We want a frame kit for a small racing quadcopter in the catalogue. School flying clubs, university labs and small hobby shops keep asking for one that beginners can build, race, crash and repair cheaply. They supply the motors, propellers, electronics, camera and battery. Plan on 3,000 kits a year. It's a cheap product, and spares must be cheap too: one broken corner has to be replaceable on its own with hand tools, from a single spare that fits any corner.

It's the 220 class: 220 mm between diagonal motors, with 5-inch (127 mm) propellers. The motors are 28 mm across, have M3 holes on a 16 x 19 mm cross and pull 10 N each. The flight controller is 36 mm square with M3 holes on a 30.5 mm square. Batteries are four-cell, 14.8 V, with an XT60 plug. The kit has to share out the power: 27 A per motor at full throttle, for a few seconds at a time, and 0.5 A each for camera and video transmitter. Battery and action camera weigh 300 g, ride on top and press down with 25 N in a full climb. The video aerial needs an SMA socket at the tail: 6.5 mm hole, nuts 8 mm across flats, 2.5 mm high with the washer.

Two kinds of flying camera must fit. One is 26 mm square, up to 12 mm deep and 12 g, with M2 back screws on a 22 mm square. Pilots set its tilt by hand from 0 to 30 degrees, and it must stay put at 8 g. The other is 28 mm wide and 22 mm high, with M2 side screws at mid-height and at most 8 mm of case in front of or behind them. Keep the kit under 175 g, including the loose voltage converter we already stock, and under 55 mm high without the battery. It will be flown outdoors over grass. Some labs will cut their own arms from carbon sheet, which conducts, and that mustn't short the battery.

The designer's answer:

**Where the propellers can go**

The wheelbase and the propellers fix most of the plan view. A square X puts each motor 77.8 mm from the keel, so a 63.5 mm propeller radius reaches to 14.3 mm from it. That leaves a body under 29 mm wide, too narrow for a 28 mm camera with a wall each side. I swing the arms to 38.6 degrees from the cross axis instead. The motors then stand at 86.0 mm across and 68.6 mm fore and aft. Propellers on one side clear each other by 137.3 - 127 = 10.3 mm, and they clear a 40 mm body by 86.0 - 63.5 - 20 = 2.5 mm. That last gap is small, so the arms mustn't lean inward much under thrust.

A frame cut in one piece would have the fewest parts, but one crash would scrap a plate 210 x 171 mm. I use four separate arms, clamped at the centre. One shape serves all four corners, with two of them turned over, so a club stocks one spare.

**What the arms are made of**

The load case is 10 N upward at each motor. The outer clamp screw is 31 mm from the centre, so the lever is 110 - 31 = 79 mm and the moment 0.79 N m. At that screw the arm is about 19.2 mm wide, less a 3.2 mm hole. At 4 mm thick the stress is 790 / (16 x 4² / 6) = 19 MPa. Phenolic laminate bears about 100 MPa in bending, so thrust alone won't break it, even if the hole's edge triples the stress.

Stiffness is the weak point. Taking 7 GPa, the 16.6 mm waist and a rigid clamp, the motor rises 10 x 79³ / (3 x 7,000 x 88.5) = 2.7 mm. Carbon-epoxy at 50 GPa would rise 0.4 mm. It is the better racing material, but the sheet costs much more and wears tools fast. Phenolic as stiff as that would have to be 7.7 mm thick. An arm is now about 2,240 mm² x 4 mm x 1.4 g/cm³ = 12.5 g, so four thick ones would add about 46 g and break the mass limit. For a cheap beginners' kit I take 4 mm phenolic, but its flex stays an open question. Labs that want a stiffer craft can cut the same outline in carbon, once the board's pads are moved.

Apart from the power board, the other flat parts are phenolic too: 2 mm for the bottom plate, 1.5 mm for the top plate, camera parts, deck and antenna plate, and 1 mm for the insulating plate. At 3,000 kits a year I rout them from sheet, which needs no press tool and lets an outline change freely. Routing leaves round inside corners, so square shoulders get relief cuts and slots have round ends.

**Clamping four arms and feeding them**

The arms lie between the bottom plate and the power board, with the insulating plate under the board. Each arm has two M3 x 10 steel screws, 21 mm apart. Thrust pulls on the outer one with about 10 x 100 / 21 = 48 N, which is little for M3, while the root presses on the bottom plate with 38 N. The third hole lies on the 30.5 mm square and takes the flight controller's post screw. The roots end in right-angled points whose sides stand 0.2 mm apart, so an arm knocked sideways butts against its neighbours.

Lock nuts under the plate would be 4 mm high and stand out past the 1.65 mm button heads that the frame rests on. I use press nuts with a 1.5 mm flange. The screws end 0.1 mm inside them.

The board is FR4, and its copper has to bear full throttle: 4 x 27 A plus 1 A, or 109 A. The XT60 stands upright at the left edge, 4.4 mm outside the top plate, so the battery lead reaches it from above. Every pad has a polarity sign, since beginners solder them. Copper must keep clear of the screw heads, which are 5.7 mm across, and not only of the holes. The plug's solder cups reach 1.4 mm into the arm layer but pass the nearest arm edge by 2.4 mm. The insulating plate holds the board 1 mm off the arms. Beside the plug it leaves a strip of arm up to about 1.2 mm wide uncovered, where only that 1 mm of air parts them.

Four nylon posts take the flight controller or the deck, a shelf for the receiver. Speed controllers sit on the arms, with two leads each to the board. Slots in the bottom plate take leads and cable ties.

**The cage and the camera**

Eight aluminium standoffs, 5 mm round and 35 mm long, carry the top plate. The camera sets that length. Its pivot is 26 mm above the bottom plate, and the camera plate hangs 24.2 mm below it, leaving 1.8 mm. Above the pivot there are 9 mm. At 30 degrees the upper front edge of a 12 mm deep camera rises 2 x cos 30 + 12.75 x sin 30 = 8.1 mm. With 30 mm standoffs there would be only 4 mm, and the camera would stop at about 9 degrees.

Two cheeks, 28.8 mm apart, stand in slots in both plates and are trapped when the top plate goes on. Clamping the tilt with screws would pull these 1.5 mm cheeks inward. Instead the camera plate has flat trunnions in TPU bushes, squeezed 0.25 mm in the cheeks' 6 mm holes. The camera asks 0.012 kg x 78 m/s² x 13 mm = 0.012 N m. I estimate 0.12 to 0.24 N m of friction for the pair, still to be tested. The cased camera replaces the plate and its bushes, and takes a screw through each cheek, 14.3 mm up. The corners of its case swing on √(11² + 8²) = 13.6 mm, so they clear the bottom plate and the front standoffs at any tilt.

The battery is strapped round the top plate. Spread over the 68.7 mm between the middle standoffs, 25 N gives 25 x 68.7 / 8 = 215 N mm. The weakest section has 19.6 mm of material left between its windows, so the stress is 215 / (19.6 x 1.5² / 6) = 29 MPa.

At the tail an antenna plate sits on 3 mm spacers. The socket's nut and washer fit in the gap. The aerial's own nut turns in a 10 mm hole with 0.4 mm round its corners, so a sideways knock soon reaches this second plate and isn't left to the socket alone.

**Building and mending it**

Press the nuts into the bottom plate and stand it on the four post screws, which act as pilots for arms, insulating plate and soldered board. Fit the eight clamp screws, then the posts, deck and standoffs. The camera plate, bushes and cheeks go in as one cradle. The top plate comes last, with the antenna plate already on its front screw. Screws in metal threads get thread locker, except the one with a lock nut.

To change an arm, take out the eight screws that hold the top plate, lift off the deck or flight controller, and remove that arm's three screws. It slides out and the other three stay clamped.

**Check against the brief**

- 220 mm wheelbase and 5-inch propellers: met at rest, with 10.3 mm and 2.5 mm clear. At full thrust the flex leans the motors inward by 10 x 79² / (2 x 7,000 x 88.5) = 0.05 rad, which 20 mm above the arm takes about 1 mm of the smaller gap. Play in the 3.2 mm screw holes can take 0.5 mm more. The clamp's own give must still be worked out against the 1 mm left.
- Motor, flight controller, XT60 and SMA fits: met. The 29 mm motor pads take M3 screws 15.6 to 19.4 mm apart, the posts stand 30.5 mm apart, and the SMA socket has a 6.5 mm hole and a 3 mm gap for its 2.5 mm nut.
- 10 N per motor: met for strength at 19 MPa. The 2.7 mm flex is this frame's main weakness. With a 30 g motor the arm rings at √(3,700 N/m / 0.03 kg) / 2π = 56 Hz at most, which will limit how sharply the flight controller can be tuned. Phenolic arms will also break sooner than carbon ones in a crash. If trial craft can't be tuned for racing, the arms must get thicker.
- 25 N on top: met for strength, at 29 MPa, or 58 MPa if the window corners double it, against about 100 MPa. The bare plate sags up to 5 x 25 x 68.7³ / (384 x 7,000 x 5.5) = 2.7 mm between the standoffs.
- Power: to be tested. The plug is sold as a 60 A type, so 109 A is for bursts of a few seconds only. Before release the copper's section, and the heat in it and in the plug at 109 A, must be worked out. There is no fuse or switch; pulling the plug cuts the power.
- Camera tilt of 0 to 30 degrees: met, to 35 degrees with the 26 mm camera. Holding at 8 g: to be tested.
- Cased camera: met for size, with 0.4 mm each side. Its screws pull the cheeks in by that much unless a washer fills it, so the kit must gain two; it has none yet.
- Under 175 g: met, at 155 g with the converter.
- Under 55 mm high: met, at 46.3 mm.
- One spare for any corner, hand tools: met, though the top plate has to come off first.
- Carbon arms without a short: not met yet. The gaps above keep the kit's own copper off the arms, but the controller pads lie close to the heads of the outer screws, which can touch the arms, and to the board's edge, past which the arms lie bare, so spilt solder could bridge them. Before release the pads must move so far from both heads and edge that a beginner's blob of solder can't reach a screw or an arm, and soldered trial boards must prove it. The model doesn't have this change yet: its pads still lie close to both.
- Outdoor use: to be tested. Cut phenolic edges take up water. Soaked arms must show whether they need a lacquer, which isn't specified yet.
- Cheap kit and spares: not costed. Both need quotes before release.

Two fits need watching on the first kits. The cheeks are nipped by only 0.04 mm, which routing scatter can use up, so their final height must follow from measured cheeks and standoffs. The press nuts must not turn in the laminate when the clamp screws are tightened, so trial plates must set the torque.

design.py (build123d, millimetres) builds the pieces and their assembly, and ends with product, the parts list, where each made piece names the folder of its shop programs. Its other words: bodies: what moves as one, the first standing still; joins: how the copies of a body hold; joints: a tree, each at 0 in the pose drawn; holds_by: the pair that keeps a setting, or hand, or load; stops: copies that meet at the end of a range; order: each copy with the way it comes from, and how far; show: about six seconds of the product at work; carries: the load of its use; yearly: how many are made in a year; spec: the ratings, loads, sizes and flows of such a product; tools: tool points with their payload.

FILE: design.py
"""Frame kit for a 5-inch racing quadcopter. The nose points to -y, the battery plug stands at +x."""

import math

from build123d import *


LAMINATE = "phenolic laminate"
INSULATION = "phenolic laminate"
CARBON = "#353537 plastic"

# Stock and fasteners
ARM_T = 4
BOTTOM_T = 2
THIN_T = 1.5  # top plate, cheeks, camera plate, deck and antenna plate
BOARD_T = 1.6
INSULATOR_T = 1
M3 = 3
M3_PITCH = 0.5
M3_CLEAR = 3.2
M2_CLEAR = 2.2
CLAMP_SCREW_L = 10  # ends inside its press nut
POST_SCREW_L = 12
CAGE_SCREW_L = 8
ANTENNA_SCREW_L = 12
HEAD_D, HEAD_H, HEAD_RIM, HEAD_FLAT = 5.7, 1.65, 0.3, 2.6  # ISO 7380 M3
SOCKET_AF, SOCKET_DEPTH = 2, 1.1
NUT_AF, NUT_HEX_H, NUT_H, NUT_COLLAR_D = 5.5, 2.4, 4, 5.2  # ISO 10511 M3
PRESS_NUT_D, PRESS_NUT_H, PRESS_NUT_SHANK_L = 5.6, 1.5, 1.5  # M3 broaching nut for laminate
PRESS_NUT_HOLE_D, PRESS_NUT_GRIP = 4.2, 0.06  # the shank is drawn at the root of its knurl, which cuts into the hole
LEAD_IN = 0.3
PLAY = 0.2  # between routed pieces

# Cage
STANDOFF_D, STANDOFF_L = 5, 35
STANDOFF_THREAD, STANDOFF_DRILLED, TAP_DRILL = 8, 11, 2.5
STANDOFF_EDGE = 0.2
STANDOFF_X = 16.25
NOSE_Y, FORE_Y, AFT_Y, TAIL_Y = -77, -32, 36.7, 78.6  # the four pairs of standoffs
BODY_HALF = 20
CORNER_R = BODY_HALF - STANDOFF_X

# Arm clamp: one quarter of the pattern
STACK_PITCH = 30.5  # flight controller standard, M3
INNER_SCREW = (8, 6)
OUTER_SCREW = (24.8, 18.6)
STACK_SCREW = (STACK_PITCH / 2, STACK_PITCH / 2)

# Arm, along its own x from the middle of the craft
WHEELBASE = 220
MOTOR_AT = WHEELBASE / 2
ARM_ANGLE = 38.6  # from the cross axis; 5-inch propellers clear each other and the top plate
ARM_HALF = 8.3
ROOT_HALF, ROOT_END, ROOT_BLEND_END, ROOT_BLEND_R = 10.5, 26, 38, 50
ROOT_GAP, ROOT_R = PLAY, 2  # in a crash the roots butt against each other
PAD_R, PAD_BLEND_R, PAD_BLEND_AT = 14.5, 50, 82
TIP_AT, TIP_R = 126, 6.5
SHAFT_HOLE_D = 9
TIP_HOLE_AT, TIP_HOLE_D = 123, 8
TIE_HOLE_AT, TIE_HOLE_D = 87, 3
MOTOR_SLOT_AT, MOTOR_SLOT_L, MOTOR_SLOT_W = 8.75, 5, 3.1  # 22-series motor base: M3 on a 16 x 19 cross

# Tab slots in bottom and top plate
CAMERA_BAY = 28.8  # for a camera case or bracket 28 wide
CHEEK_X = (CAMERA_BAY + THIN_T) / 2
CHEEK_Y = (NOSE_Y + FORE_Y) / 2
TAB_PITCH, TAB_SLOT_L, TAB_SLOT_W = 24.6, 7.6, THIN_T + PLAY
TAB_W = 6.3  # its corners stand 0.2 off the slot's round ends
RELIEF_R = 0.9  # lets a square shoulder seat beside a routed corner

# Bottom plate. Outlines run round circles (x, y, radius; negative is hollow); windows have corners (x, y, radius)
BOTTOM_LOBE = (26.7, 21, 8.2)  # under the arms
BOTTOM_NOSE_TIP, BOTTOM_NOSE_R, BOTTOM_NOSE_CORNER = -85.4, 20, (15.5, -78, 4.5)
BOTTOM_TAIL_TIP, BOTTOM_TAIL_R = 83.4, 40
BOTTOM_FRONT_BLEND_Y, BOTTOM_FRONT_BLEND_R = -50.5, 28
BOTTOM_REAR_BLEND_Y, BOTTOM_REAR_BLEND_R = 39.2, 10
BOTTOM_WAIST, BOTTOM_WAIST_R = 27.3, 24
NOSE_SLOT_Y, NOSE_SLOT_L, NOSE_SLOT_W = -66.5, 14, 3
TIE_SLOT, TIE_SLOT_L, TIE_SLOT_W = (6, -77), 5.5, 2
LEAD_SLOT_Y, LEAD_SLOT_L, LEAD_SLOT_W = 23, 23, 3  # for leads and cable ties at each end of the board; the battery rides on the top plate
BOTTOM_SIDE_WINDOWS = [
    [(12.3, -72.3, 2.5), (12.3, -38.7, 2.5), (3.4, -55.5, 3)],
    [(14.2, 34.2, 1.6), (14.2, 75.8, 1.6), (3.5, 55, 3)],
]
BOTTOM_MIDDLE_WINDOWS = [  # base y, half width, tip y, corner radius
    (-33.5, 10.4, -53, 2.5),
    (32.3, 9, 49.8, 2.5),
    (78, 8.8, 60.5, 2.5),
]

# Top plate
TOP_BOSS_R, TOP_BOSS_BLEND_R = 5.1, 3
TOP_NOTCH_CORNER = (7.6, -71.3, 1.6)
TOP_NOTCH_Y, TOP_NOTCH_R = -70.7, 20
VENTS, VENT_FIRST_Y, VENT_PITCH, VENT_L, VENT_W = 6, -64, 5, 20.4, 2
TOP_SIDE_WINDOWS = [
    [(13.8, -20.2, 1.8), (13.8, 25.2, 1.8), (3.2, 2.5, 4)],
    [(13.8, 36, 1.5), (13.8, 59, 3), (2, 59, 4)],
]
TOP_MIDDLE_WINDOWS = [
    (-24.5, 9.5, -4.1, 2.5),
    (28, 8.8, 9.1, 2.5),
    (33.7, 8.8, 50.3, 2.5),
]
SMA_HOLE_D = 6.5  # SMA bulkhead socket
TOP_TAIL_SLOT_Y, TOP_TAIL_SLOT_L, TOP_TAIL_SLOT_W = 77.7, 4.6, 3

# Antenna plate
ANTENNA_Y, ANTENNA_HOLE_D = 70, 10  # an SMA nut, 8 across flats and 9.24 across corners, passes and turns in it
ANTENNA_SCREW_Y, ANTENNA_TIP_R = 54.6, 4.1
ANTENNA_NECK, ANTENNA_FLANK = (9.8, 51.3, -6), (-17, 86.5, 37.8)
ANTENNA_TAIL_TIP, ANTENNA_TAIL_R = 85, 15
OVAL_L, OVAL_W, OVAL_END_R = 7.2, 3.4, 1.1
OVAL_SIDE, OVAL_SIDE_ANGLE, OVAL_REAR_Y = (6.3, 63.5), 35, 80
SPACER_D, SPACER_L, SPACER_EDGE = 6, 3, 0.2  # the SMA socket's nut and washer, 2.5 high, and their spanner fit in the gap

# Camera cheek: x aft from its middle, y up from the bottom plate; corners (x, y, radius)
CHEEK_NIP = 0.04  # the top plate's screws squeeze the cheeks, so that they don't rattle in their slots
CHEEK_HALF, CHEEK_H = 19.5, STANDOFF_L + CHEEK_NIP
CHEEK_FRONT = [(-CHEEK_HALF, 31.1, 1.5), (-8.8, 23.3, 4), (-12.2, 15.1, 8), (-11.3, 10.4, 3), (-CHEEK_HALF, 3.6, 1.5)]
CHEEK_REAR = [(CHEEK_HALF, 2.5, 1.5), (8.7, 18.3, 3), (CHEEK_HALF, 31.1, 1.5)]
ARCH_X, ARCH_W, ARCH_H = -1, 9.2, 11.3
CASE_SCREW = (-5.7, 14.3)  # M2 side screw of a camera up to 22 high, in the camera plate's place; a 26 mm camera goes on the plate
PIVOT, PIVOT_D = (3, 26), 6  # takes the pivot bush

# Pivot bush, TPU of 90 Shore A: it makes the flat trunnion round, and is squeezed in the cheek's hole.
# Its friction, 0.12 to 0.24 N m for the pair, keeps the tilt and puts no side load on the cheeks.
TRUNNION_W = 4.2
BUSH_SQUEEZE, BUSH_GRIP = 0.25, 0.1  # over the hole's diameter, and under the trunnion's section
BUSH_FLANGE_D, BUSH_FLANGE_T = 8, 0.8  # captive between plate and cheek
BUSH_L, BUSH_LEAD_IN = 3, 0.4

# Camera plate: x across, y up from its pivot
CAMERA_TILT = 14
FLYING_TILT = (0, 35)  # with a 26 mm camera on the plate, whose body is up to 12 deep: then its upper front edge meets the top plate
EMPTY_TILT = (-52, 110)  # the bare plate swings from the second standoffs to the top plate
CAMERA_PLATE_W, CAMERA_PLATE_DROP, CAMERA_PLATE_R = CAMERA_BAY - 2 * PLAY, 24.2, 2.5
SHOULDER_X = (CAMERA_BAY - PLAY) / 2 - BUSH_FLANGE_T  # seats the bush's flange
SHOULDER_DROP, SHOULDER_BLEND_DROP, SHOULDER_BLEND_R = 5, 9, 5
CAMERA_CENTRE, CAMERA_SCREW_PITCH = -11, 22  # back screws of a 26 mm camera
CAMERA_WINDOW_W, CAMERA_WINDOW_H, CAMERA_WINDOW_CUT, CAMERA_WINDOW_R = 23, 21, 4.5, 1.5  # its upper half

# Stack: nylon male-female posts. A flight controller lies straight on them, and its 1.6 board and 2.4 nuts take 4 of the stud.
# The deck, a shelf for the receiver, then moves up onto the second tier of posts that is sold with the controller.
POST_L, POST_AF, POST_BAR_D, POST_EDGE = 6, 5.5, 6.5, 0.45
POST_STUD, POST_THREAD = 6, 4.5
DECK_W, DECK_R = 36.5, 3
DECK_HOLE_D = 2.9  # a push fit on the crests of the nylon studs
DECK_WINDOW_BASE, DECK_WINDOW_TIP, DECK_WINDOW_R = 13.7, 2.7, 1.7

# Power board
BOARD_LOBE_R = 7.8
BOARD_WAIST, BOARD_WAIST_R = 26.4, 22
BOARD_END, BOARD_END_R = 21.3, 54
PLUG_X = 28.5
BATTERY_VOLTS, BATTERY_AMPS = 14.8, 120  # four cells, 1500 mAh at 80 C
PLUG_AMPS = 60  # continuous
ESC_AMPS, AUX_AMPS = 27, 0.5  # one motor at full thrust (400 W); camera or video transmitter
ESC_PAD_BACK, ESC_PAD_SIDE = 3, 5.8  # a pair of pads beside each outer screw, square to the arm
ESC_PAD = (4.8, 3.9)
AUX_PAD_AT, AUX_PAD = (4, 16.5), (4.4, 4)  # a pair at each end, for camera and video transmitter
ESC_MARK_BACK, ESC_MARK_SIDE = 6.7, 6.8  # a plus or minus sign behind each controller pad
AUX_MARK_X = 7.5  # and one beside each end pad

INSULATOR_LOBE_R, INSULATOR_CENTRE_D = 7.6, 2
INSULATOR_WAIST, INSULATOR_WAIST_HALF, INSULATOR_WAIST_R = 25, 4, 3  # clears the plug's pins

# XT60 male plug, bevelled minus end toward the nose
XT60_L, XT60_W, XT60_H, XT60_BEVEL, XT60_R = 15.7, 8.1, 16, 2.6, 0.8
XT60_WALL, XT60_MOUTH, XT60_KEY_W, XT60_KEY_H = 0.7, 8, 1.2, 0.7
XT60_GRIP_L, XT60_GRIP_H, XT60_GRIP_Z, XT60_GRIP_DEPTH = 9, 4, 4, 0.2
XT60_PITCH, XT60_PIN_D, XT60_PIN_BORE, XT60_PIN_TOP, XT60_SLIT = 7.2, 3.5, 1.6, 15.4, 0.45
XT60_CUP_D, XT60_CUP_BORE, XT60_CUP_L, XT60_HOLE_D = 4.3, 3.4, 4, 4.5
XT60_COLLAR = 2  # holds the pin in the moulding

# Loads in use
THRUST = 10  # N from a 2205 motor with a 5-inch propeller
TOP_KG, TOP_LOAD = 0.3, 25  # battery and action camera, strapped round the top plate, and their N at full climb
CAMERA_KG = 0.012

# Heights: the frame stands on the button heads under its bottom plate
BOTTOM_Z = HEAD_H
ARM_Z = BOTTOM_Z + BOTTOM_T
INSULATOR_Z = ARM_Z + ARM_T
BOARD_Z = INSULATOR_Z + INSULATOR_T
BOARD_TOP = BOARD_Z + BOARD_T
DECK_Z = BOARD_TOP + POST_L
TOP_Z = ARM_Z + STANDOFF_L
SPACER_Z = TOP_Z + THIN_T
ANTENNA_Z = SPACER_Z + SPACER_L
PIVOT_AT = (0, CHEEK_Y + PIVOT[0], ARM_Z + PIVOT[1])


def pair(x, y):
    return [(x, y), (-x, y)]


def four(x, y):
    return pair(x, y) + pair(x, -y)


def mirrored(points):
    """The other side of a half outline, in the order that carries on round it."""
    return [(-x, y, radius) for x, y, radius in reversed(points) if x]


CLAMP_SCREWS = four(*INNER_SCREW) + four(*OUTER_SCREW)
POSTS = four(*STACK_SCREW)
CAGE_SCREWS = [spot for y in (NOSE_Y, FORE_Y, AFT_Y) for spot in pair(STANDOFF_X, y)]
STANDOFFS = CAGE_SCREWS + pair(STANDOFF_X, TAIL_Y)
ANTENNA_SCREWS = pair(STANDOFF_X, TAIL_Y) + [(0, ANTENNA_SCREW_Y)]
TAB_SLOTS = [(x, CHEEK_Y + y) for x, y in four(CHEEK_X, TAB_PITCH / 2)]
VENT_SPOTS = [(0, VENT_FIRST_Y + k * VENT_PITCH) for k in range(VENTS)]
PLUG_PINS = [(PLUG_X, -XT60_PITCH / 2), (PLUG_X, XT60_PITCH / 2)]
UP = (Align.CENTER, Align.CENTER, Align.MIN)
DOWN = (Align.CENTER, Align.CENTER, Align.MAX)


def rounded(corners):
    """A polygon of corners (x, y, radius)."""
    with BuildSketch() as face:
        Polygon(*[(x, y) for x, y, _ in corners], align=None)
        for x, y, radius in corners:
            if radius:
                fillet(face.vertices().sort_by_distance((x, y, 0))[0], radius)
    return face.sketch


def wrapped(circles):
    """An outline of arcs and their common tangents, anticlockwise round circles (x, y, radius). A negative radius is a hollow."""
    tangents = []
    for (x0, y0, r0), (x1, y1, r1) in zip(circles, circles[1:] + circles[:1]):
        heading = math.atan2(y1 - y0, x1 - x0) - math.asin((r1 - r0) / math.hypot(x1 - x0, y1 - y0))
        out = Vector(math.sin(heading), -math.cos(heading))
        tangents.append((Vector(x0, y0) + out * r0, Vector(x1, y1) + out * r1))
    with BuildSketch() as face:
        with BuildLine():
            for (start, end), (onward, _) in zip(tangents, tangents[1:] + tangents[:1]):
                Line(start, end)
                TangentArc(end, onward, tangent=end - start)
        make_face()
    return face.sketch


def triangle(base, half, tip, radius):
    """A truss window on the keel line."""
    return rounded([(-half, base, radius), (half, base, radius), (0, tip, radius)])


def oval():
    """A four-arc oval along x."""
    end = OVAL_L / 2 - OVAL_END_R
    rise = OVAL_W / 2 - OVAL_END_R
    drop = (end**2 - rise**2) / (2 * rise)
    joint = Vector(end, 0) + Vector(end, drop).normalized() * OVAL_END_R
    x, y = joint.X, joint.Y
    with BuildSketch() as face:
        with BuildLine():
            ThreePointArc((x, -y), (OVAL_L / 2, 0), (x, y))
            ThreePointArc((x, y), (0, OVAL_W / 2), (-x, y))
            ThreePointArc((-x, y), (-OVAL_L / 2, 0), (-x, -y))
            ThreePointArc((-x, -y), (0, -OVAL_W / 2), (x, -y))
        make_face()
    return face.sketch


def slot_mouths(plate):
    """The edges of the four tab slots in a plate's upper face."""
    top = plate.faces().sort_by(Axis.Z)[-1]
    return [edge for x, y in TAB_SLOTS for edge in top.inner_wires().sort_by_distance((x, y, top.center().Z))[0].edges()]


def make_arm():
    slope = math.tan(math.radians(ARM_ANGLE))
    point = Vector(ROOT_GAP / 2, ROOT_GAP / 2).rotate(Axis.Z, -ARM_ANGLE)
    root = [
        (PAD_BLEND_AT, ARM_HALF, 0),
        (ROOT_BLEND_END, ARM_HALF, ROOT_BLEND_R),
        (ROOT_END, ROOT_HALF, ROOT_BLEND_R),
        (point.X + (ROOT_HALF - point.Y) * slope, ROOT_HALF, ROOT_R),
        (point.X, point.Y, ROOT_R),
        (point.X + (ROOT_HALF + point.Y) / slope, -ROOT_HALF, ROOT_R),
        (ROOT_END, -ROOT_HALF, ROOT_BLEND_R),
        (ROOT_BLEND_END, -ARM_HALF, ROOT_BLEND_R),
        (PAD_BLEND_AT, -ARM_HALF, 0),
    ]
    pad = [
        (PAD_BLEND_AT - ARM_HALF, 0, ARM_HALF),
        (PAD_BLEND_AT, -ARM_HALF - PAD_BLEND_R, -PAD_BLEND_R),
        (MOTOR_AT, 0, PAD_R),
        (TIP_AT, 0, TIP_R),
        (MOTOR_AT, 0, PAD_R),
        (PAD_BLEND_AT, ARM_HALF + PAD_BLEND_R, -PAD_BLEND_R),
    ]
    with BuildPart() as arm:
        extrude(rounded(root), amount=ARM_T)
        extrude(wrapped(pad), amount=ARM_T)
        with BuildSketch():
            with Locations((MOTOR_AT, 0)):
                Circle(SHAFT_HOLE_D / 2)
                with PolarLocations(MOTOR_SLOT_AT, 4, start_angle=45):
                    SlotOverall(MOTOR_SLOT_L, MOTOR_SLOT_W)
            with Locations((TIP_HOLE_AT, 0)):
                Circle(TIP_HOLE_D / 2)
        extrude(amount=ARM_T, mode=Mode.SUBTRACT)
        with Locations((TIE_HOLE_AT, 0)):
            Hole(TIE_HOLE_D / 2)
        with Locations(*[Vector(spot).rotate(Axis.Z, -ARM_ANGLE) for spot in (INNER_SCREW, STACK_SCREW, OUTER_SCREW)]):
            Hole(M3_CLEAR / 2)
    return arm.part


def make_bottom_plate():
    lobe_x, lobe_y, lobe_r = BOTTOM_LOBE
    side = [
        (0, BOTTOM_NOSE_TIP + BOTTOM_NOSE_R, BOTTOM_NOSE_R),
        BOTTOM_NOSE_CORNER,
        (BODY_HALF + BOTTOM_FRONT_BLEND_R, BOTTOM_FRONT_BLEND_Y, -BOTTOM_FRONT_BLEND_R),
        (lobe_x, -lobe_y, lobe_r),
        (BOTTOM_WAIST + BOTTOM_WAIST_R, 0, -BOTTOM_WAIST_R),
        (lobe_x, lobe_y, lobe_r),
        (BODY_HALF + BOTTOM_REAR_BLEND_R, BOTTOM_REAR_BLEND_Y, -BOTTOM_REAR_BLEND_R),
        (STANDOFF_X, TAIL_Y, CORNER_R),
        (0, BOTTOM_TAIL_TIP - BOTTOM_TAIL_R, BOTTOM_TAIL_R),
    ]
    with BuildPart() as plate:
        extrude(wrapped(side + mirrored(side)), amount=BOTTOM_T)
        for window in BOTTOM_SIDE_WINDOWS:
            extrude(rounded(window), amount=BOTTOM_T, mode=Mode.SUBTRACT)
            extrude(rounded(mirrored(window)), amount=BOTTOM_T, mode=Mode.SUBTRACT)
        for window in BOTTOM_MIDDLE_WINDOWS:
            extrude(triangle(*window), amount=BOTTOM_T, mode=Mode.SUBTRACT)
        with BuildSketch():
            with Locations(*TAB_SLOTS):
                SlotOverall(TAB_SLOT_L, TAB_SLOT_W, rotation=90)
            with Locations((0, NOSE_SLOT_Y)):
                SlotOverall(NOSE_SLOT_L, NOSE_SLOT_W, rotation=90)
            with Locations(*pair(*TIE_SLOT)):
                SlotOverall(TIE_SLOT_L, TIE_SLOT_W, rotation=90)
            with Locations((0, -LEAD_SLOT_Y), (0, LEAD_SLOT_Y)):
                SlotOverall(LEAD_SLOT_L, LEAD_SLOT_W)
        extrude(amount=BOTTOM_T, mode=Mode.SUBTRACT)
        chamfer(slot_mouths(plate), LEAD_IN)
        with Locations(*POSTS, *STANDOFFS):
            Hole(M3_CLEAR / 2)
        with Locations(*CLAMP_SCREWS):
            Hole(PRESS_NUT_HOLE_D / 2)
    return plate.part


def make_top_plate():
    notch_x, notch_y, notch_r = TOP_NOTCH_CORNER
    side = [
        (0, TOP_NOTCH_Y + TOP_NOTCH_R, TOP_NOTCH_R),
        (notch_x, notch_y, -notch_r),
        (STANDOFF_X, NOSE_Y, CORNER_R),
        (STANDOFF_X, TAIL_Y, CORNER_R),
    ]
    with BuildPart() as plate:
        extrude(wrapped(side + mirrored(side)), amount=THIN_T)
        with Locations(*pair(STANDOFF_X, FORE_Y), *pair(STANDOFF_X, AFT_Y)):
            Cylinder(TOP_BOSS_R, THIN_T, align=UP)
        beside_bosses = plate.edges().filter_by(Axis.Z).filter_by_position(Axis.Y, FORE_Y - TOP_BOSS_R, AFT_Y + TOP_BOSS_R)
        fillet([edge for edge in beside_bosses if math.isclose(abs(edge.center().X), BODY_HALF)], TOP_BOSS_BLEND_R)
        for window in TOP_SIDE_WINDOWS:
            extrude(rounded(window), amount=THIN_T, mode=Mode.SUBTRACT)
            extrude(rounded(mirrored(window)), amount=THIN_T, mode=Mode.SUBTRACT)
        for window in TOP_MIDDLE_WINDOWS:
            extrude(triangle(*window), amount=THIN_T, mode=Mode.SUBTRACT)
        with BuildSketch():
            with Locations(*TAB_SLOTS):
                SlotOverall(TAB_SLOT_L, TAB_SLOT_W, rotation=90)
            with Locations(*VENT_SPOTS):
                SlotOverall(VENT_L, VENT_W)
            with Locations((0, TOP_TAIL_SLOT_Y)):
                SlotOverall(TOP_TAIL_SLOT_L, TOP_TAIL_SLOT_W, rotation=90)
        extrude(amount=THIN_T, mode=Mode.SUBTRACT)
        chamfer(slot_mouths(plate), LEAD_IN)  # this face goes down, onto the cheeks
        with Locations((0, ANTENNA_Y)):
            Hole(SMA_HOLE_D / 2)
        with Locations(*CAGE_SCREWS, *ANTENNA_SCREWS):
            Hole(M3_CLEAR / 2)
    return plate.part


def make_antenna_plate():
    side = [
        (0, ANTENNA_SCREW_Y, ANTENNA_TIP_R),
        ANTENNA_NECK,
        ANTENNA_FLANK,
        (STANDOFF_X, TAIL_Y, CORNER_R),
        (0, ANTENNA_TAIL_TIP - ANTENNA_TAIL_R, ANTENNA_TAIL_R),
    ]
    x, y = OVAL_SIDE
    with BuildPart() as plate:
        extrude(wrapped(side + mirrored(side)), amount=THIN_T)
        for spot, angle in ((x, y), OVAL_SIDE_ANGLE), ((-x, y), -OVAL_SIDE_ANGLE), ((0, OVAL_REAR_Y), 90):
            extrude(Location(spot, angle) * oval(), amount=THIN_T, mode=Mode.SUBTRACT)
        with Locations((0, ANTENNA_Y)):
            Hole(ANTENNA_HOLE_D / 2)
        with Locations(*ANTENNA_SCREWS):
            Hole(M3_CLEAR / 2)
    return plate.part


def make_camera_cheek():
    outline = [(CHEEK_HALF, CHEEK_H, 0), (-CHEEK_HALF, CHEEK_H, 0), *CHEEK_FRONT, (-CHEEK_HALF, 0, 0), (CHEEK_HALF, 0, 0), *CHEEK_REAR]
    tabs = (-TAB_PITCH / 2, TAB_PITCH / 2)
    with BuildPart() as cheek:
        extrude(rounded(outline), amount=THIN_T)
        with BuildSketch() as tongues:
            with Locations(*[(x, CHEEK_H) for x in tabs]):
                Rectangle(TAB_W, THIN_T, align=(Align.CENTER, Align.MIN))
            with Locations(*[(x, 0) for x in tabs]):
                Rectangle(TAB_W, BOTTOM_T - PLAY, align=(Align.CENTER, Align.MAX))
            ends = tongues.vertices().group_by(Axis.Y)
            chamfer(ends[0] + ends[-1], LEAD_IN)
        extrude(amount=THIN_T)
        with BuildSketch():
            with Locations(*[(x, y) for x in tabs for y in (0, CHEEK_H)]):
                with Locations(*pair(TAB_W / 2 + RELIEF_R, 0)):
                    Circle(RELIEF_R)
            with Locations((ARCH_X, 0)):
                SlotOverall(2 * ARCH_H, ARCH_W, rotation=90)
        extrude(amount=THIN_T, mode=Mode.SUBTRACT)
        with Locations(PIVOT):
            Hole(PIVOT_D / 2)
        with Locations(CASE_SCREW):
            Hole(M2_CLEAR / 2)
    return cheek.part


def make_camera_plate():
    half, top = CAMERA_PLATE_W / 2, TRUNNION_W / 2 + RELIEF_R
    wide, high = CAMERA_WINDOW_W / 2, CAMERA_WINDOW_H / 2
    body = [(half, -CAMERA_PLATE_DROP, CAMERA_PLATE_R), (half, -SHOULDER_BLEND_DROP, SHOULDER_BLEND_R), (SHOULDER_X, -SHOULDER_DROP, SHOULDER_BLEND_R), (SHOULDER_X, top, 0)]
    window = [(x, CAMERA_CENTRE + y, CAMERA_WINDOW_R) for x, y in ((wide - CAMERA_WINDOW_CUT, -high), (wide, CAMERA_WINDOW_CUT - high), (wide, high - CAMERA_WINDOW_CUT), (wide - CAMERA_WINDOW_CUT, high))]
    with BuildPart() as plate:
        extrude(rounded(body + mirrored(body)), amount=THIN_T)
        with BuildSketch() as trunnions:
            Rectangle(2 * (SHOULDER_X + BUSH_L), TRUNNION_W)  # ends flush with the bushes
            chamfer(trunnions.vertices(), LEAD_IN)
        extrude(amount=THIN_T)
        with Locations(*four(SHOULDER_X, top)):
            Hole(RELIEF_R)
        extrude(rounded(window + mirrored(window)), amount=THIN_T, mode=Mode.SUBTRACT)
        with Locations((0, CAMERA_CENTRE)):
            with GridLocations(CAMERA_SCREW_PITCH, CAMERA_SCREW_PITCH, 2, 2):
                Hole(M2_CLEAR / 2)
    return plate.part


def make_pivot_bush():
    with BuildPart() as bush:
        Cylinder((PIVOT_D + BUSH_SQUEEZE) / 2, BUSH_L, align=UP)
        chamfer(bush.edges().group_by(Axis.Z)[-1], BUSH_LEAD_IN)
        Cylinder(BUSH_FLANGE_D / 2, BUSH_FLANGE_T, align=UP)
        with BuildSketch():
            Rectangle(TRUNNION_W - BUSH_GRIP, THIN_T - BUSH_GRIP)
        extrude(amount=BUSH_L, mode=Mode.SUBTRACT)
        chamfer(bush.faces().sort_by(Axis.Z)[0].inner_wires()[0].edges(), LEAD_IN)
    return bush.part


def make_stack_deck():
    with BuildPart() as deck:
        with BuildSketch():
            RectangleRounded(DECK_W, DECK_W, DECK_R)
        extrude(amount=THIN_T)
        window = triangle(DECK_WINDOW_BASE, DECK_WINDOW_BASE - DECK_WINDOW_TIP, DECK_WINDOW_TIP, DECK_WINDOW_R)
        for angle in range(0, 360, 90):
            extrude(Rot(Z=angle) * window, amount=THIN_T, mode=Mode.SUBTRACT)
        with Locations(*POSTS):
            Hole(DECK_HOLE_D / 2)
    return deck.part


def make_insulating_plate():
    x, y = OUTER_SCREW
    waist = INSULATOR_WAIST + INSULATOR_WAIST_R
    side = [
        (0, -BOARD_END - BOARD_END_R, -BOARD_END_R),
        (x, -y, INSULATOR_LOBE_R),
        (waist, -INSULATOR_WAIST_HALF, -INSULATOR_WAIST_R),
        (waist, INSULATOR_WAIST_HALF, -INSULATOR_WAIST_R),
        (x, y, INSULATOR_LOBE_R),
        (0, BOARD_END + BOARD_END_R, -BOARD_END_R),
    ]
    with BuildPart() as plate:
        extrude(wrapped(side + mirrored(side)), amount=INSULATOR_T)
        Hole(INSULATOR_CENTRE_D / 2)
        with Locations(*CLAMP_SCREWS, *POSTS):
            Hole(M3_CLEAR / 2)
    return plate.part


def make_power_board():
    x, y = OUTER_SCREW
    outline = [
        (x, -y, BOARD_LOBE_R),
        (x, y, BOARD_LOBE_R),
        (0, BOARD_END + BOARD_END_R, -BOARD_END_R),
        (-x, y, BOARD_LOBE_R),
        (-BOARD_WAIST - BOARD_WAIST_R, 0, -BOARD_WAIST_R),
        (-x, -y, BOARD_LOBE_R),
        (0, -BOARD_END - BOARD_END_R, -BOARD_END_R),
    ]
    with BuildPart() as board:
        extrude(wrapped(outline), amount=BOARD_T)
        with Locations(*CLAMP_SCREWS, *POSTS):
            Hole(M3_CLEAR / 2)
        with Locations(*PLUG_PINS):
            Hole(XT60_HOLE_D / 2)
    return board.part


def make_standoff():
    with BuildPart() as standoff:
        Cylinder(STANDOFF_D / 2, STANDOFF_L, align=UP)
        chamfer(standoff.edges().filter_by(GeomType.CIRCLE), STANDOFF_EDGE)
        with Locations(Location((0, 0, STANDOFF_L)), Location((0, 0, 0), (180, 0, 0))):
            Hole(TAP_DRILL / 2, STANDOFF_DRILLED)
            CounterSinkHole(M3 / 2, M3 / 2 + STANDOFF_EDGE, STANDOFF_THREAD, 90)
    return standoff.part


def make_button_screw(length):
    with BuildPart() as screw:
        with BuildSketch(Plane.XZ):
            with BuildLine():
                Polyline((HEAD_FLAT / 2, HEAD_H), (0, HEAD_H), (0, -length), (M3 / 2 - LEAD_IN, -length), (M3 / 2, LEAD_IN - length), (M3 / 2, 0), (HEAD_D / 2, 0), (HEAD_D / 2, HEAD_RIM))
                RadiusArc((HEAD_D / 2, HEAD_RIM), (HEAD_FLAT / 2, HEAD_H), -M3)
            make_face()
        revolve(axis=Axis.Z)
        with BuildSketch(Plane.XY.offset(HEAD_H)):
            RegularPolygon(SOCKET_AF / 2, 6, major_radius=False)
        extrude(amount=-SOCKET_DEPTH, mode=Mode.SUBTRACT)
    return screw.part


def make_lock_nut():
    with BuildPart() as nut:
        with BuildSketch():
            RegularPolygon(NUT_AF / 2, 6, major_radius=False)
        extrude(amount=NUT_HEX_H)
        Cylinder(NUT_COLLAR_D / 2, NUT_H, align=UP)
        fillet(nut.edges().group_by(Axis.Z)[-1], M3_PITCH)
        Hole(M3 / 2)
    return nut.part


def make_press_nut():
    with BuildPart() as nut:
        Cylinder(PRESS_NUT_D / 2, PRESS_NUT_H, align=DOWN)
        Cylinder((PRESS_NUT_HOLE_D + PRESS_NUT_GRIP) / 2, PRESS_NUT_SHANK_L, align=UP)
        rims = nut.edges().filter_by(GeomType.CIRCLE).group_by(Axis.Z)
        chamfer(rims[0] + rims[-1], LEAD_IN)
        Hole(M3 / 2)
    return nut.part


def make_stack_post():
    with BuildPart() as post:
        Cylinder(POST_BAR_D / 2, POST_L, align=UP)
        chamfer(post.edges().filter_by(GeomType.CIRCLE), POST_EDGE)
        with BuildSketch():
            RegularPolygon(POST_AF / 2, 6, major_radius=False)
        extrude(amount=POST_L, mode=Mode.INTERSECT)
        Cylinder(M3 / 2, POST_L + POST_STUD, align=UP)
        chamfer(post.edges().group_by(Axis.Z)[-1], LEAD_IN)
        Cylinder(M3 / 2, POST_THREAD, align=UP, mode=Mode.SUBTRACT)
    return post.part


def make_antenna_spacer():
    with BuildPart() as spacer:
        Cylinder(SPACER_D / 2, SPACER_L, align=UP)
        chamfer(spacer.edges().filter_by(GeomType.CIRCLE), SPACER_EDGE)
        Hole(M3_CLEAR / 2)
    return spacer.part


def plug_section(inset):
    wide, long, bevel = XT60_W / 2 - inset, XT60_L / 2 - inset, XT60_BEVEL - inset / 2
    side = [(wide - bevel, -long, XT60_R), (wide, bevel - long, XT60_R), (wide, long, XT60_R - inset / 2)]
    return rounded(side + mirrored(side))


def make_plug_housing():
    with BuildPart() as housing:
        extrude(plug_section(0), amount=XT60_H)
        extrude(Pos(Z=XT60_H) * plug_section(XT60_WALL), amount=-XT60_MOUTH, mode=Mode.SUBTRACT)
        with Locations(*pair(XT60_W / 2 - XT60_WALL, 0)):
            Box(XT60_KEY_H, XT60_KEY_W, XT60_H - XT60_WALL, align=UP)
        with Locations(*[(x, XT60_BEVEL / 2, XT60_GRIP_Z) for x in (-XT60_W / 2, XT60_W / 2)]):
            Box(2 * XT60_GRIP_DEPTH, XT60_GRIP_L, XT60_GRIP_H, mode=Mode.SUBTRACT)
        with Locations(*[(0, y, XT60_H - XT60_MOUTH) for _, y in PLUG_PINS]):
            CounterBoreHole(XT60_PIN_D / 2, XT60_CUP_D / 2, XT60_COLLAR)
    return housing.part


def make_plug_pin():
    with BuildPart() as pin:
        Cylinder(XT60_PIN_D / 2, XT60_PIN_TOP, align=UP)
        fillet(pin.edges().group_by(Axis.Z)[-1], XT60_WALL)
        Cylinder(XT60_CUP_D / 2, XT60_CUP_L, align=DOWN)
        with Locations((0, 0, XT60_H - XT60_MOUTH)):
            Cylinder(XT60_CUP_D / 2, XT60_COLLAR, align=DOWN)
        with BuildSketch(Plane.XY.offset(XT60_PIN_TOP)):
            Circle(XT60_PIN_BORE / 2)
            Rectangle(XT60_CUP_D, XT60_SLIT)
            Rectangle(XT60_SLIT, XT60_CUP_D)
        extrude(amount=XT60_H - XT60_MOUTH + XT60_WALL - XT60_PIN_TOP, mode=Mode.SUBTRACT)
        with Locations((0, 0, -XT60_WALL)):
            Cylinder(XT60_CUP_BORE / 2, XT60_CUP_L, align=DOWN, mode=Mode.SUBTRACT)
    return pin.part


if __name__ == "__main__":
    arm, cheek, standoff = make_arm(), make_camera_cheek(), make_standoff()
    clamp_screw, post_screw = make_button_screw(CLAMP_SCREW_L), make_button_screw(POST_SCREW_L)
    cage_screw, antenna_screw = make_button_screw(CAGE_SCREW_L), make_button_screw(ANTENNA_SCREW_L)
    press_nut, post, spacer, pin, bush = make_press_nut(), make_stack_post(), make_antenna_spacer(), make_plug_pin(), make_pivot_bush()
    camera_mount = Location(PIVOT_AT, (90 - CAMERA_TILT, 0, 0))
    OVER = (180, 0, 0)
    assembly = Compound(children=[
        Location((0, 0, BOTTOM_Z)) * make_bottom_plate(),  # Bottom plate-1
        *[Location((0, 0, ARM_Z), (0, 0, turn + ARM_ANGLE)) * arm for turn in (0, 180)],  # Arm
        *[Location((0, 0, INSULATOR_Z), (180, 0, turn + ARM_ANGLE)) * arm for turn in (0, 180)],  # Arm
        Location((0, 0, INSULATOR_Z)) * make_insulating_plate(),  # Insulating plate-1
        Location((0, 0, BOARD_Z)) * make_power_board(),  # Power board-1
        Location((PLUG_X, 0, BOARD_TOP)) * make_plug_housing(),  # Plug housing-1
        *[Location((x, y, BOARD_TOP)) * pin for x, y in PLUG_PINS],  # Plug pin
        *[Location((x, y, BOARD_TOP)) * clamp_screw for x, y in CLAMP_SCREWS],  # Clamp screw
        *[Location((x, y, BOTTOM_Z)) * press_nut for x, y in CLAMP_SCREWS],  # Press nut
        *[Location((x, y, BOTTOM_Z), OVER) * post_screw for x, y in POSTS],  # Post screw
        *[Location((x, y, BOARD_TOP)) * post for x, y in POSTS],  # Stack post
        Location((0, 0, DECK_Z)) * make_stack_deck(),  # Stack deck-1
        *[Location((x, y, ARM_Z)) * standoff for x, y in STANDOFFS],  # Standoff
        *[Location((x, y, BOTTOM_Z), OVER) * cage_screw for x, y in STANDOFFS],  # Cage screw
        *[Location((x - THIN_T / 2, y, ARM_Z), (90, 90, 0)) * cheek for x, y in pair(CHEEK_X, CHEEK_Y)],  # Camera cheek
        camera_mount * Location((0, 0, -THIN_T / 2)) * make_camera_plate(),  # Camera plate-1
        *[camera_mount * Location((side * SHOULDER_X, 0, 0), (0, side * 90, 90)) * bush for side in (1, -1)],  # Pivot bush
        Location((0, 0, SPACER_Z), (0, 180, 0)) * make_top_plate(),  # Top plate-1
        *[Location((x, y, SPACER_Z)) * cage_screw for x, y in CAGE_SCREWS],  # Cage screw
        *[Location((x, y, SPACER_Z)) * spacer for x, y in ANTENNA_SCREWS],  # Antenna spacer
        Location((0, 0, ANTENNA_Z)) * make_antenna_plate(),  # Antenna plate-1
        *[Location((x, y, ANTENNA_Z + THIN_T)) * antenna_screw for x, y in ANTENNA_SCREWS],  # Antenna screw
        Location((0, ANTENNA_SCREW_Y, TOP_Z), OVER) * make_lock_nut(),  # Lock nut-1
    ])


def copies(name, first, last):
    return [f"{name}-{k}" for k in range(first, last + 1)]


def routed(folder):
    return {"folder": folder, "material": LAMINATE, "finish": CARBON}


def tapped(start, end):
    return {"male": False, "d": M3, "pitch": M3_PITCH, "from": [0, 0, start], "to": [0, 0, end]}


ABOVE, BELOW, LEFT, RIGHT = [0, 0, 1], [0, 0, -1], [1, 0, 0], [-1, 0, 0]  # the craft's own left and right
XT60 = f"XT60 male battery plug, {PLUG_AMPS} A"
motors = [tuple(Vector(MOTOR_AT, 0).rotate(Axis.Z, angle))[:2] for angle in (ARM_ANGLE, 180 + ARM_ANGLE, -ARM_ANGLE, 180 - ARM_ANGLE)]
camera_at = Vector(PIVOT_AT) + Vector(0, 0, CAMERA_CENTRE).rotate(Axis.X, -CAMERA_TILT)

product = {
    "name": "Racing quadcopter frame",
    "yearly": 3000,
    "pieces": {
        "Bottom plate": routed("bottom_plate"),
        "Arm": routed("arm"),
        "Top plate": routed("top_plate"),
        "Antenna plate": routed("antenna_plate"),
        "Camera cheek": routed("camera_cheek"),
        "Camera plate": routed("camera_plate"),
        "Pivot bush": {"folder": "pivot_bush", "material": "TPU", "finish": "black rubber"},
        "Stack deck": routed("stack_deck"),
        "Insulating plate": {"folder": "insulating_plate", "material": INSULATION, "finish": "black plastic"},
        "Power board": {"folder": "power_board", "material": "FR4", "finish": "#e01e14 plastic"},  # the finish is red solder mask
        "Standoff": {"folder": "standoff", "material": "aluminium 6061-T6", "finish": "#c81ec8 anodised",
                     "threads": [tapped(0, STANDOFF_THREAD), tapped(STANDOFF_L, STANDOFF_L - STANDOFF_THREAD)]},
        "Plug housing": {"bought": XT60, "material": "PA6", "finish": "#ffcd1e plastic", "grams": 1.4},
        "Plug pin": {"bought": XT60, "material": "brass", "finish": "gold", "grams": 1.1},
        # Screws in metal threads go in with medium thread locker where no lock nut holds them; it isn't listed as a join
        "Clamp screw": {"bought": f"ISO7380 M3x{CLAMP_SCREW_L}", "finish": "blackened steel"},
        "Post screw": {"bought": f"ISO7380 M3x{POST_SCREW_L}", "finish": "blackened steel"},
        "Cage screw": {"bought": f"ISO7380 M3x{CAGE_SCREW_L}", "finish": "blackened steel"},
        "Antenna screw": {"bought": f"ISO7380 M3x{ANTENNA_SCREW_L}", "finish": "blackened steel"},
        "Lock nut": {"bought": "ISO10511 M3", "finish": "blackened steel"},
        "Press nut": {"bought": f"broaching press nut M3, knurled shank, for a {PRESS_NUT_HOLE_D} hole in laminate", "material": "steel", "finish": "zinc steel", "grams": 0.3,
                      "threads": [tapped(PRESS_NUT_SHANK_L, -PRESS_NUT_H)]},
        "Stack post": {"bought": f"male-female hexagon standoff M3 x {POST_L} + {POST_STUD}, {POST_AF} across flats, nylon", "material": "PA6", "finish": "black plastic", "grams": 0.19,
                       "threads": [tapped(0, POST_THREAD)]},  # the M3 stud is left free, for the flight controller's nut
        "Antenna spacer": {"bought": f"aluminium round spacer M3 x {SPACER_L}, plain, outside {SPACER_D}", "material": "aluminium 6061-T6", "finish": "black anodised", "grams": 0.16},
    },
    "bodies": {"frame": ["Bottom plate-1"], "camera mount": ["Camera plate-1", *copies("Pivot bush", 1, 2)]},
    "joins": [
        *[[pin, "Power board-1", "solder"] for pin in copies("Plug pin", 1, 2)],
        *[[nut, "Bottom plate-1", "press"] for nut in copies("Press nut", 1, 8)],
        *[["Stack deck-1", post, "press"] for post in copies("Stack post", 1, 4)],
        *[[bush, "Camera plate-1", "press"] for bush in copies("Pivot bush", 1, 2)],
    ],
    "joints": [
        {"name": "camera tilt", "type": "hinge", "on": "frame", "moves": "camera mount", "at": PIVOT_AT, "axis": [-1, 0, 0],
         "range": [angle - CAMERA_TILT for angle in EMPTY_TILT], "holds_by": ["Pivot bush-1", "Camera cheek-1"]},  # both bushes grip alike
    ],
    "stops": [
        {"joint": "camera tilt", "at": EMPTY_TILT[0] - CAMERA_TILT, "between": ["Camera plate-1", "Standoff-3"]},
        {"joint": "camera tilt", "at": EMPTY_TILT[1] - CAMERA_TILT, "between": ["Camera plate-1", "Top plate-1"]},
    ],
    "order": [
        {"put": ["Bottom plate-1"]},
        {"put": copies("Press nut", 1, 8), "from": BELOW, "travel": 10},
        # The plate lies on the heads of the post screws, which stand as pilots for arms, insulator and board.
        # Each arm's tip lies on a rest as high as the plate's upper face, and its root butts against its neighbours.
        {"put": copies("Post screw", 1, 4), "from": BELOW, "travel": 15},
        *[{"put": [name], "from": ABOVE, "travel": 15} for name in copies("Arm", 1, 4)],
        {"put": ["Insulating plate-1"], "from": ABOVE, "travel": 10},
        {"group": "board", "steps": [
            {"put": ["Power board-1"]},
            {"put": ["Plug housing-1", *copies("Plug pin", 1, 2)], "from": ABOVE, "travel": 10},
        ]},
        {"put": ["@board"], "from": ABOVE, "travel": 10},
        {"put": copies("Clamp screw", 1, 8), "from": ABOVE, "travel": 30},
        {"put": copies("Stack post", 1, 4), "from": ABOVE, "travel": 20},
        {"put": ["Stack deck-1"], "from": ABOVE, "travel": 15},
        # Each standoff is held until its own screw is in.
        *[step for standoff, screw in zip(copies("Standoff", 1, 8), copies("Cage screw", 1, 8))
          for step in ({"put": [standoff], "from": ABOVE, "travel": 25}, {"put": [screw], "from": BELOW, "travel": 15})],
        # The bushes' grip keeps the cradle together, with the cheeks flat and their tabs over the slots.
        {"group": "camera cradle", "steps": [
            {"put": ["Camera plate-1"]},
            {"put": ["Pivot bush-1"], "from": LEFT, "travel": 10},
            {"put": ["Pivot bush-2"], "from": RIGHT, "travel": 10},
            {"put": ["Camera cheek-1"], "from": LEFT, "travel": 10},
            {"put": ["Camera cheek-2"], "from": RIGHT, "travel": 10},
        ]},
        {"put": ["@camera cradle"], "from": ABOVE, "travel": 40},
        # The lid is built upside down, on the front antenna screw as its pilot.
        {"group": "lid", "steps": [
            {"put": ["Antenna plate-1"]},
            {"put": ["Antenna screw-3"], "from": ABOVE, "travel": 15},
            {"put": ["Antenna spacer-3"], "from": BELOW, "travel": 15},
            {"put": ["Top plate-1"], "from": BELOW, "travel": 10},
            {"put": ["Lock nut-1"], "from": BELOW, "travel": 10},
        ]},
        {"put": ["@lid"], "from": ABOVE, "travel": 10},
        {"put": copies("Cage screw", 9, 14), "from": ABOVE, "travel": 15},
        {"put": ["Antenna spacer-1"], "from": LEFT, "travel": 10},
        {"put": ["Antenna screw-1"], "from": ABOVE, "travel": 15},
        {"put": ["Antenna spacer-2"], "from": RIGHT, "travel": 10},
        {"put": ["Antenna screw-2"], "from": ABOVE, "travel": 15},
    ],
    "show": [
        {"move": {"camera tilt": FLYING_TILT[0] - CAMERA_TILT}, "seconds": 1},
        {"move": {"camera tilt": FLYING_TILT[1] - CAMERA_TILT}, "seconds": 1.5},
        {"move": {"camera tilt": 90 - CAMERA_TILT}, "seconds": 1.5},
        {"move": {"camera tilt": 0}, "seconds": 2},
    ],
    # The kit is sold without motors, controllers, camera and battery, so it has no drives and no cables.
    # Its one rail is the battery's, 14.8 V: from the XT60 plug through the board's pours to a pair of pads at each arm
    # for a speed controller (27 A), and a pair at each end for camera and video transmitter (0.5 A).
    # Full thrust draws 109 A, and the board's copper is laid for that. The plug bears 60 A for good and the 109 A in
    # bursts of a few seconds, at 6 W a pin; a hover draws about 15 A, and full thrust would empty the pack in 50 s.
    # Such craft have no switch and no fuse: pulling the plug cuts the rail.
    "tools": [
        {"on": "Camera plate-1", "at": camera_at, "payload_kg": CAMERA_KG},
        {"on": "Top plate-1", "at": [0, 0, SPACER_Z], "payload_kg": TOP_KG},
    ],
    "carries": [{"on": ["Top plate-1"], "newtons": TOP_LOAD}],
    "spec": {
        "grams": 155,  # the kit as sold, with its power board and a loose voltage converter that isn't drawn
        "volts": BATTERY_VOLTS,
        "mates": [["Stack deck-1", f"holes {STACK_PITCH}"]],
        "loads": [{"on": name, "newtons": THRUST, "way": ABOVE, "at": [x, y, INSULATOR_Z]} for name, (x, y) in zip(copies("Arm", 1, 4), motors)],
    },
}
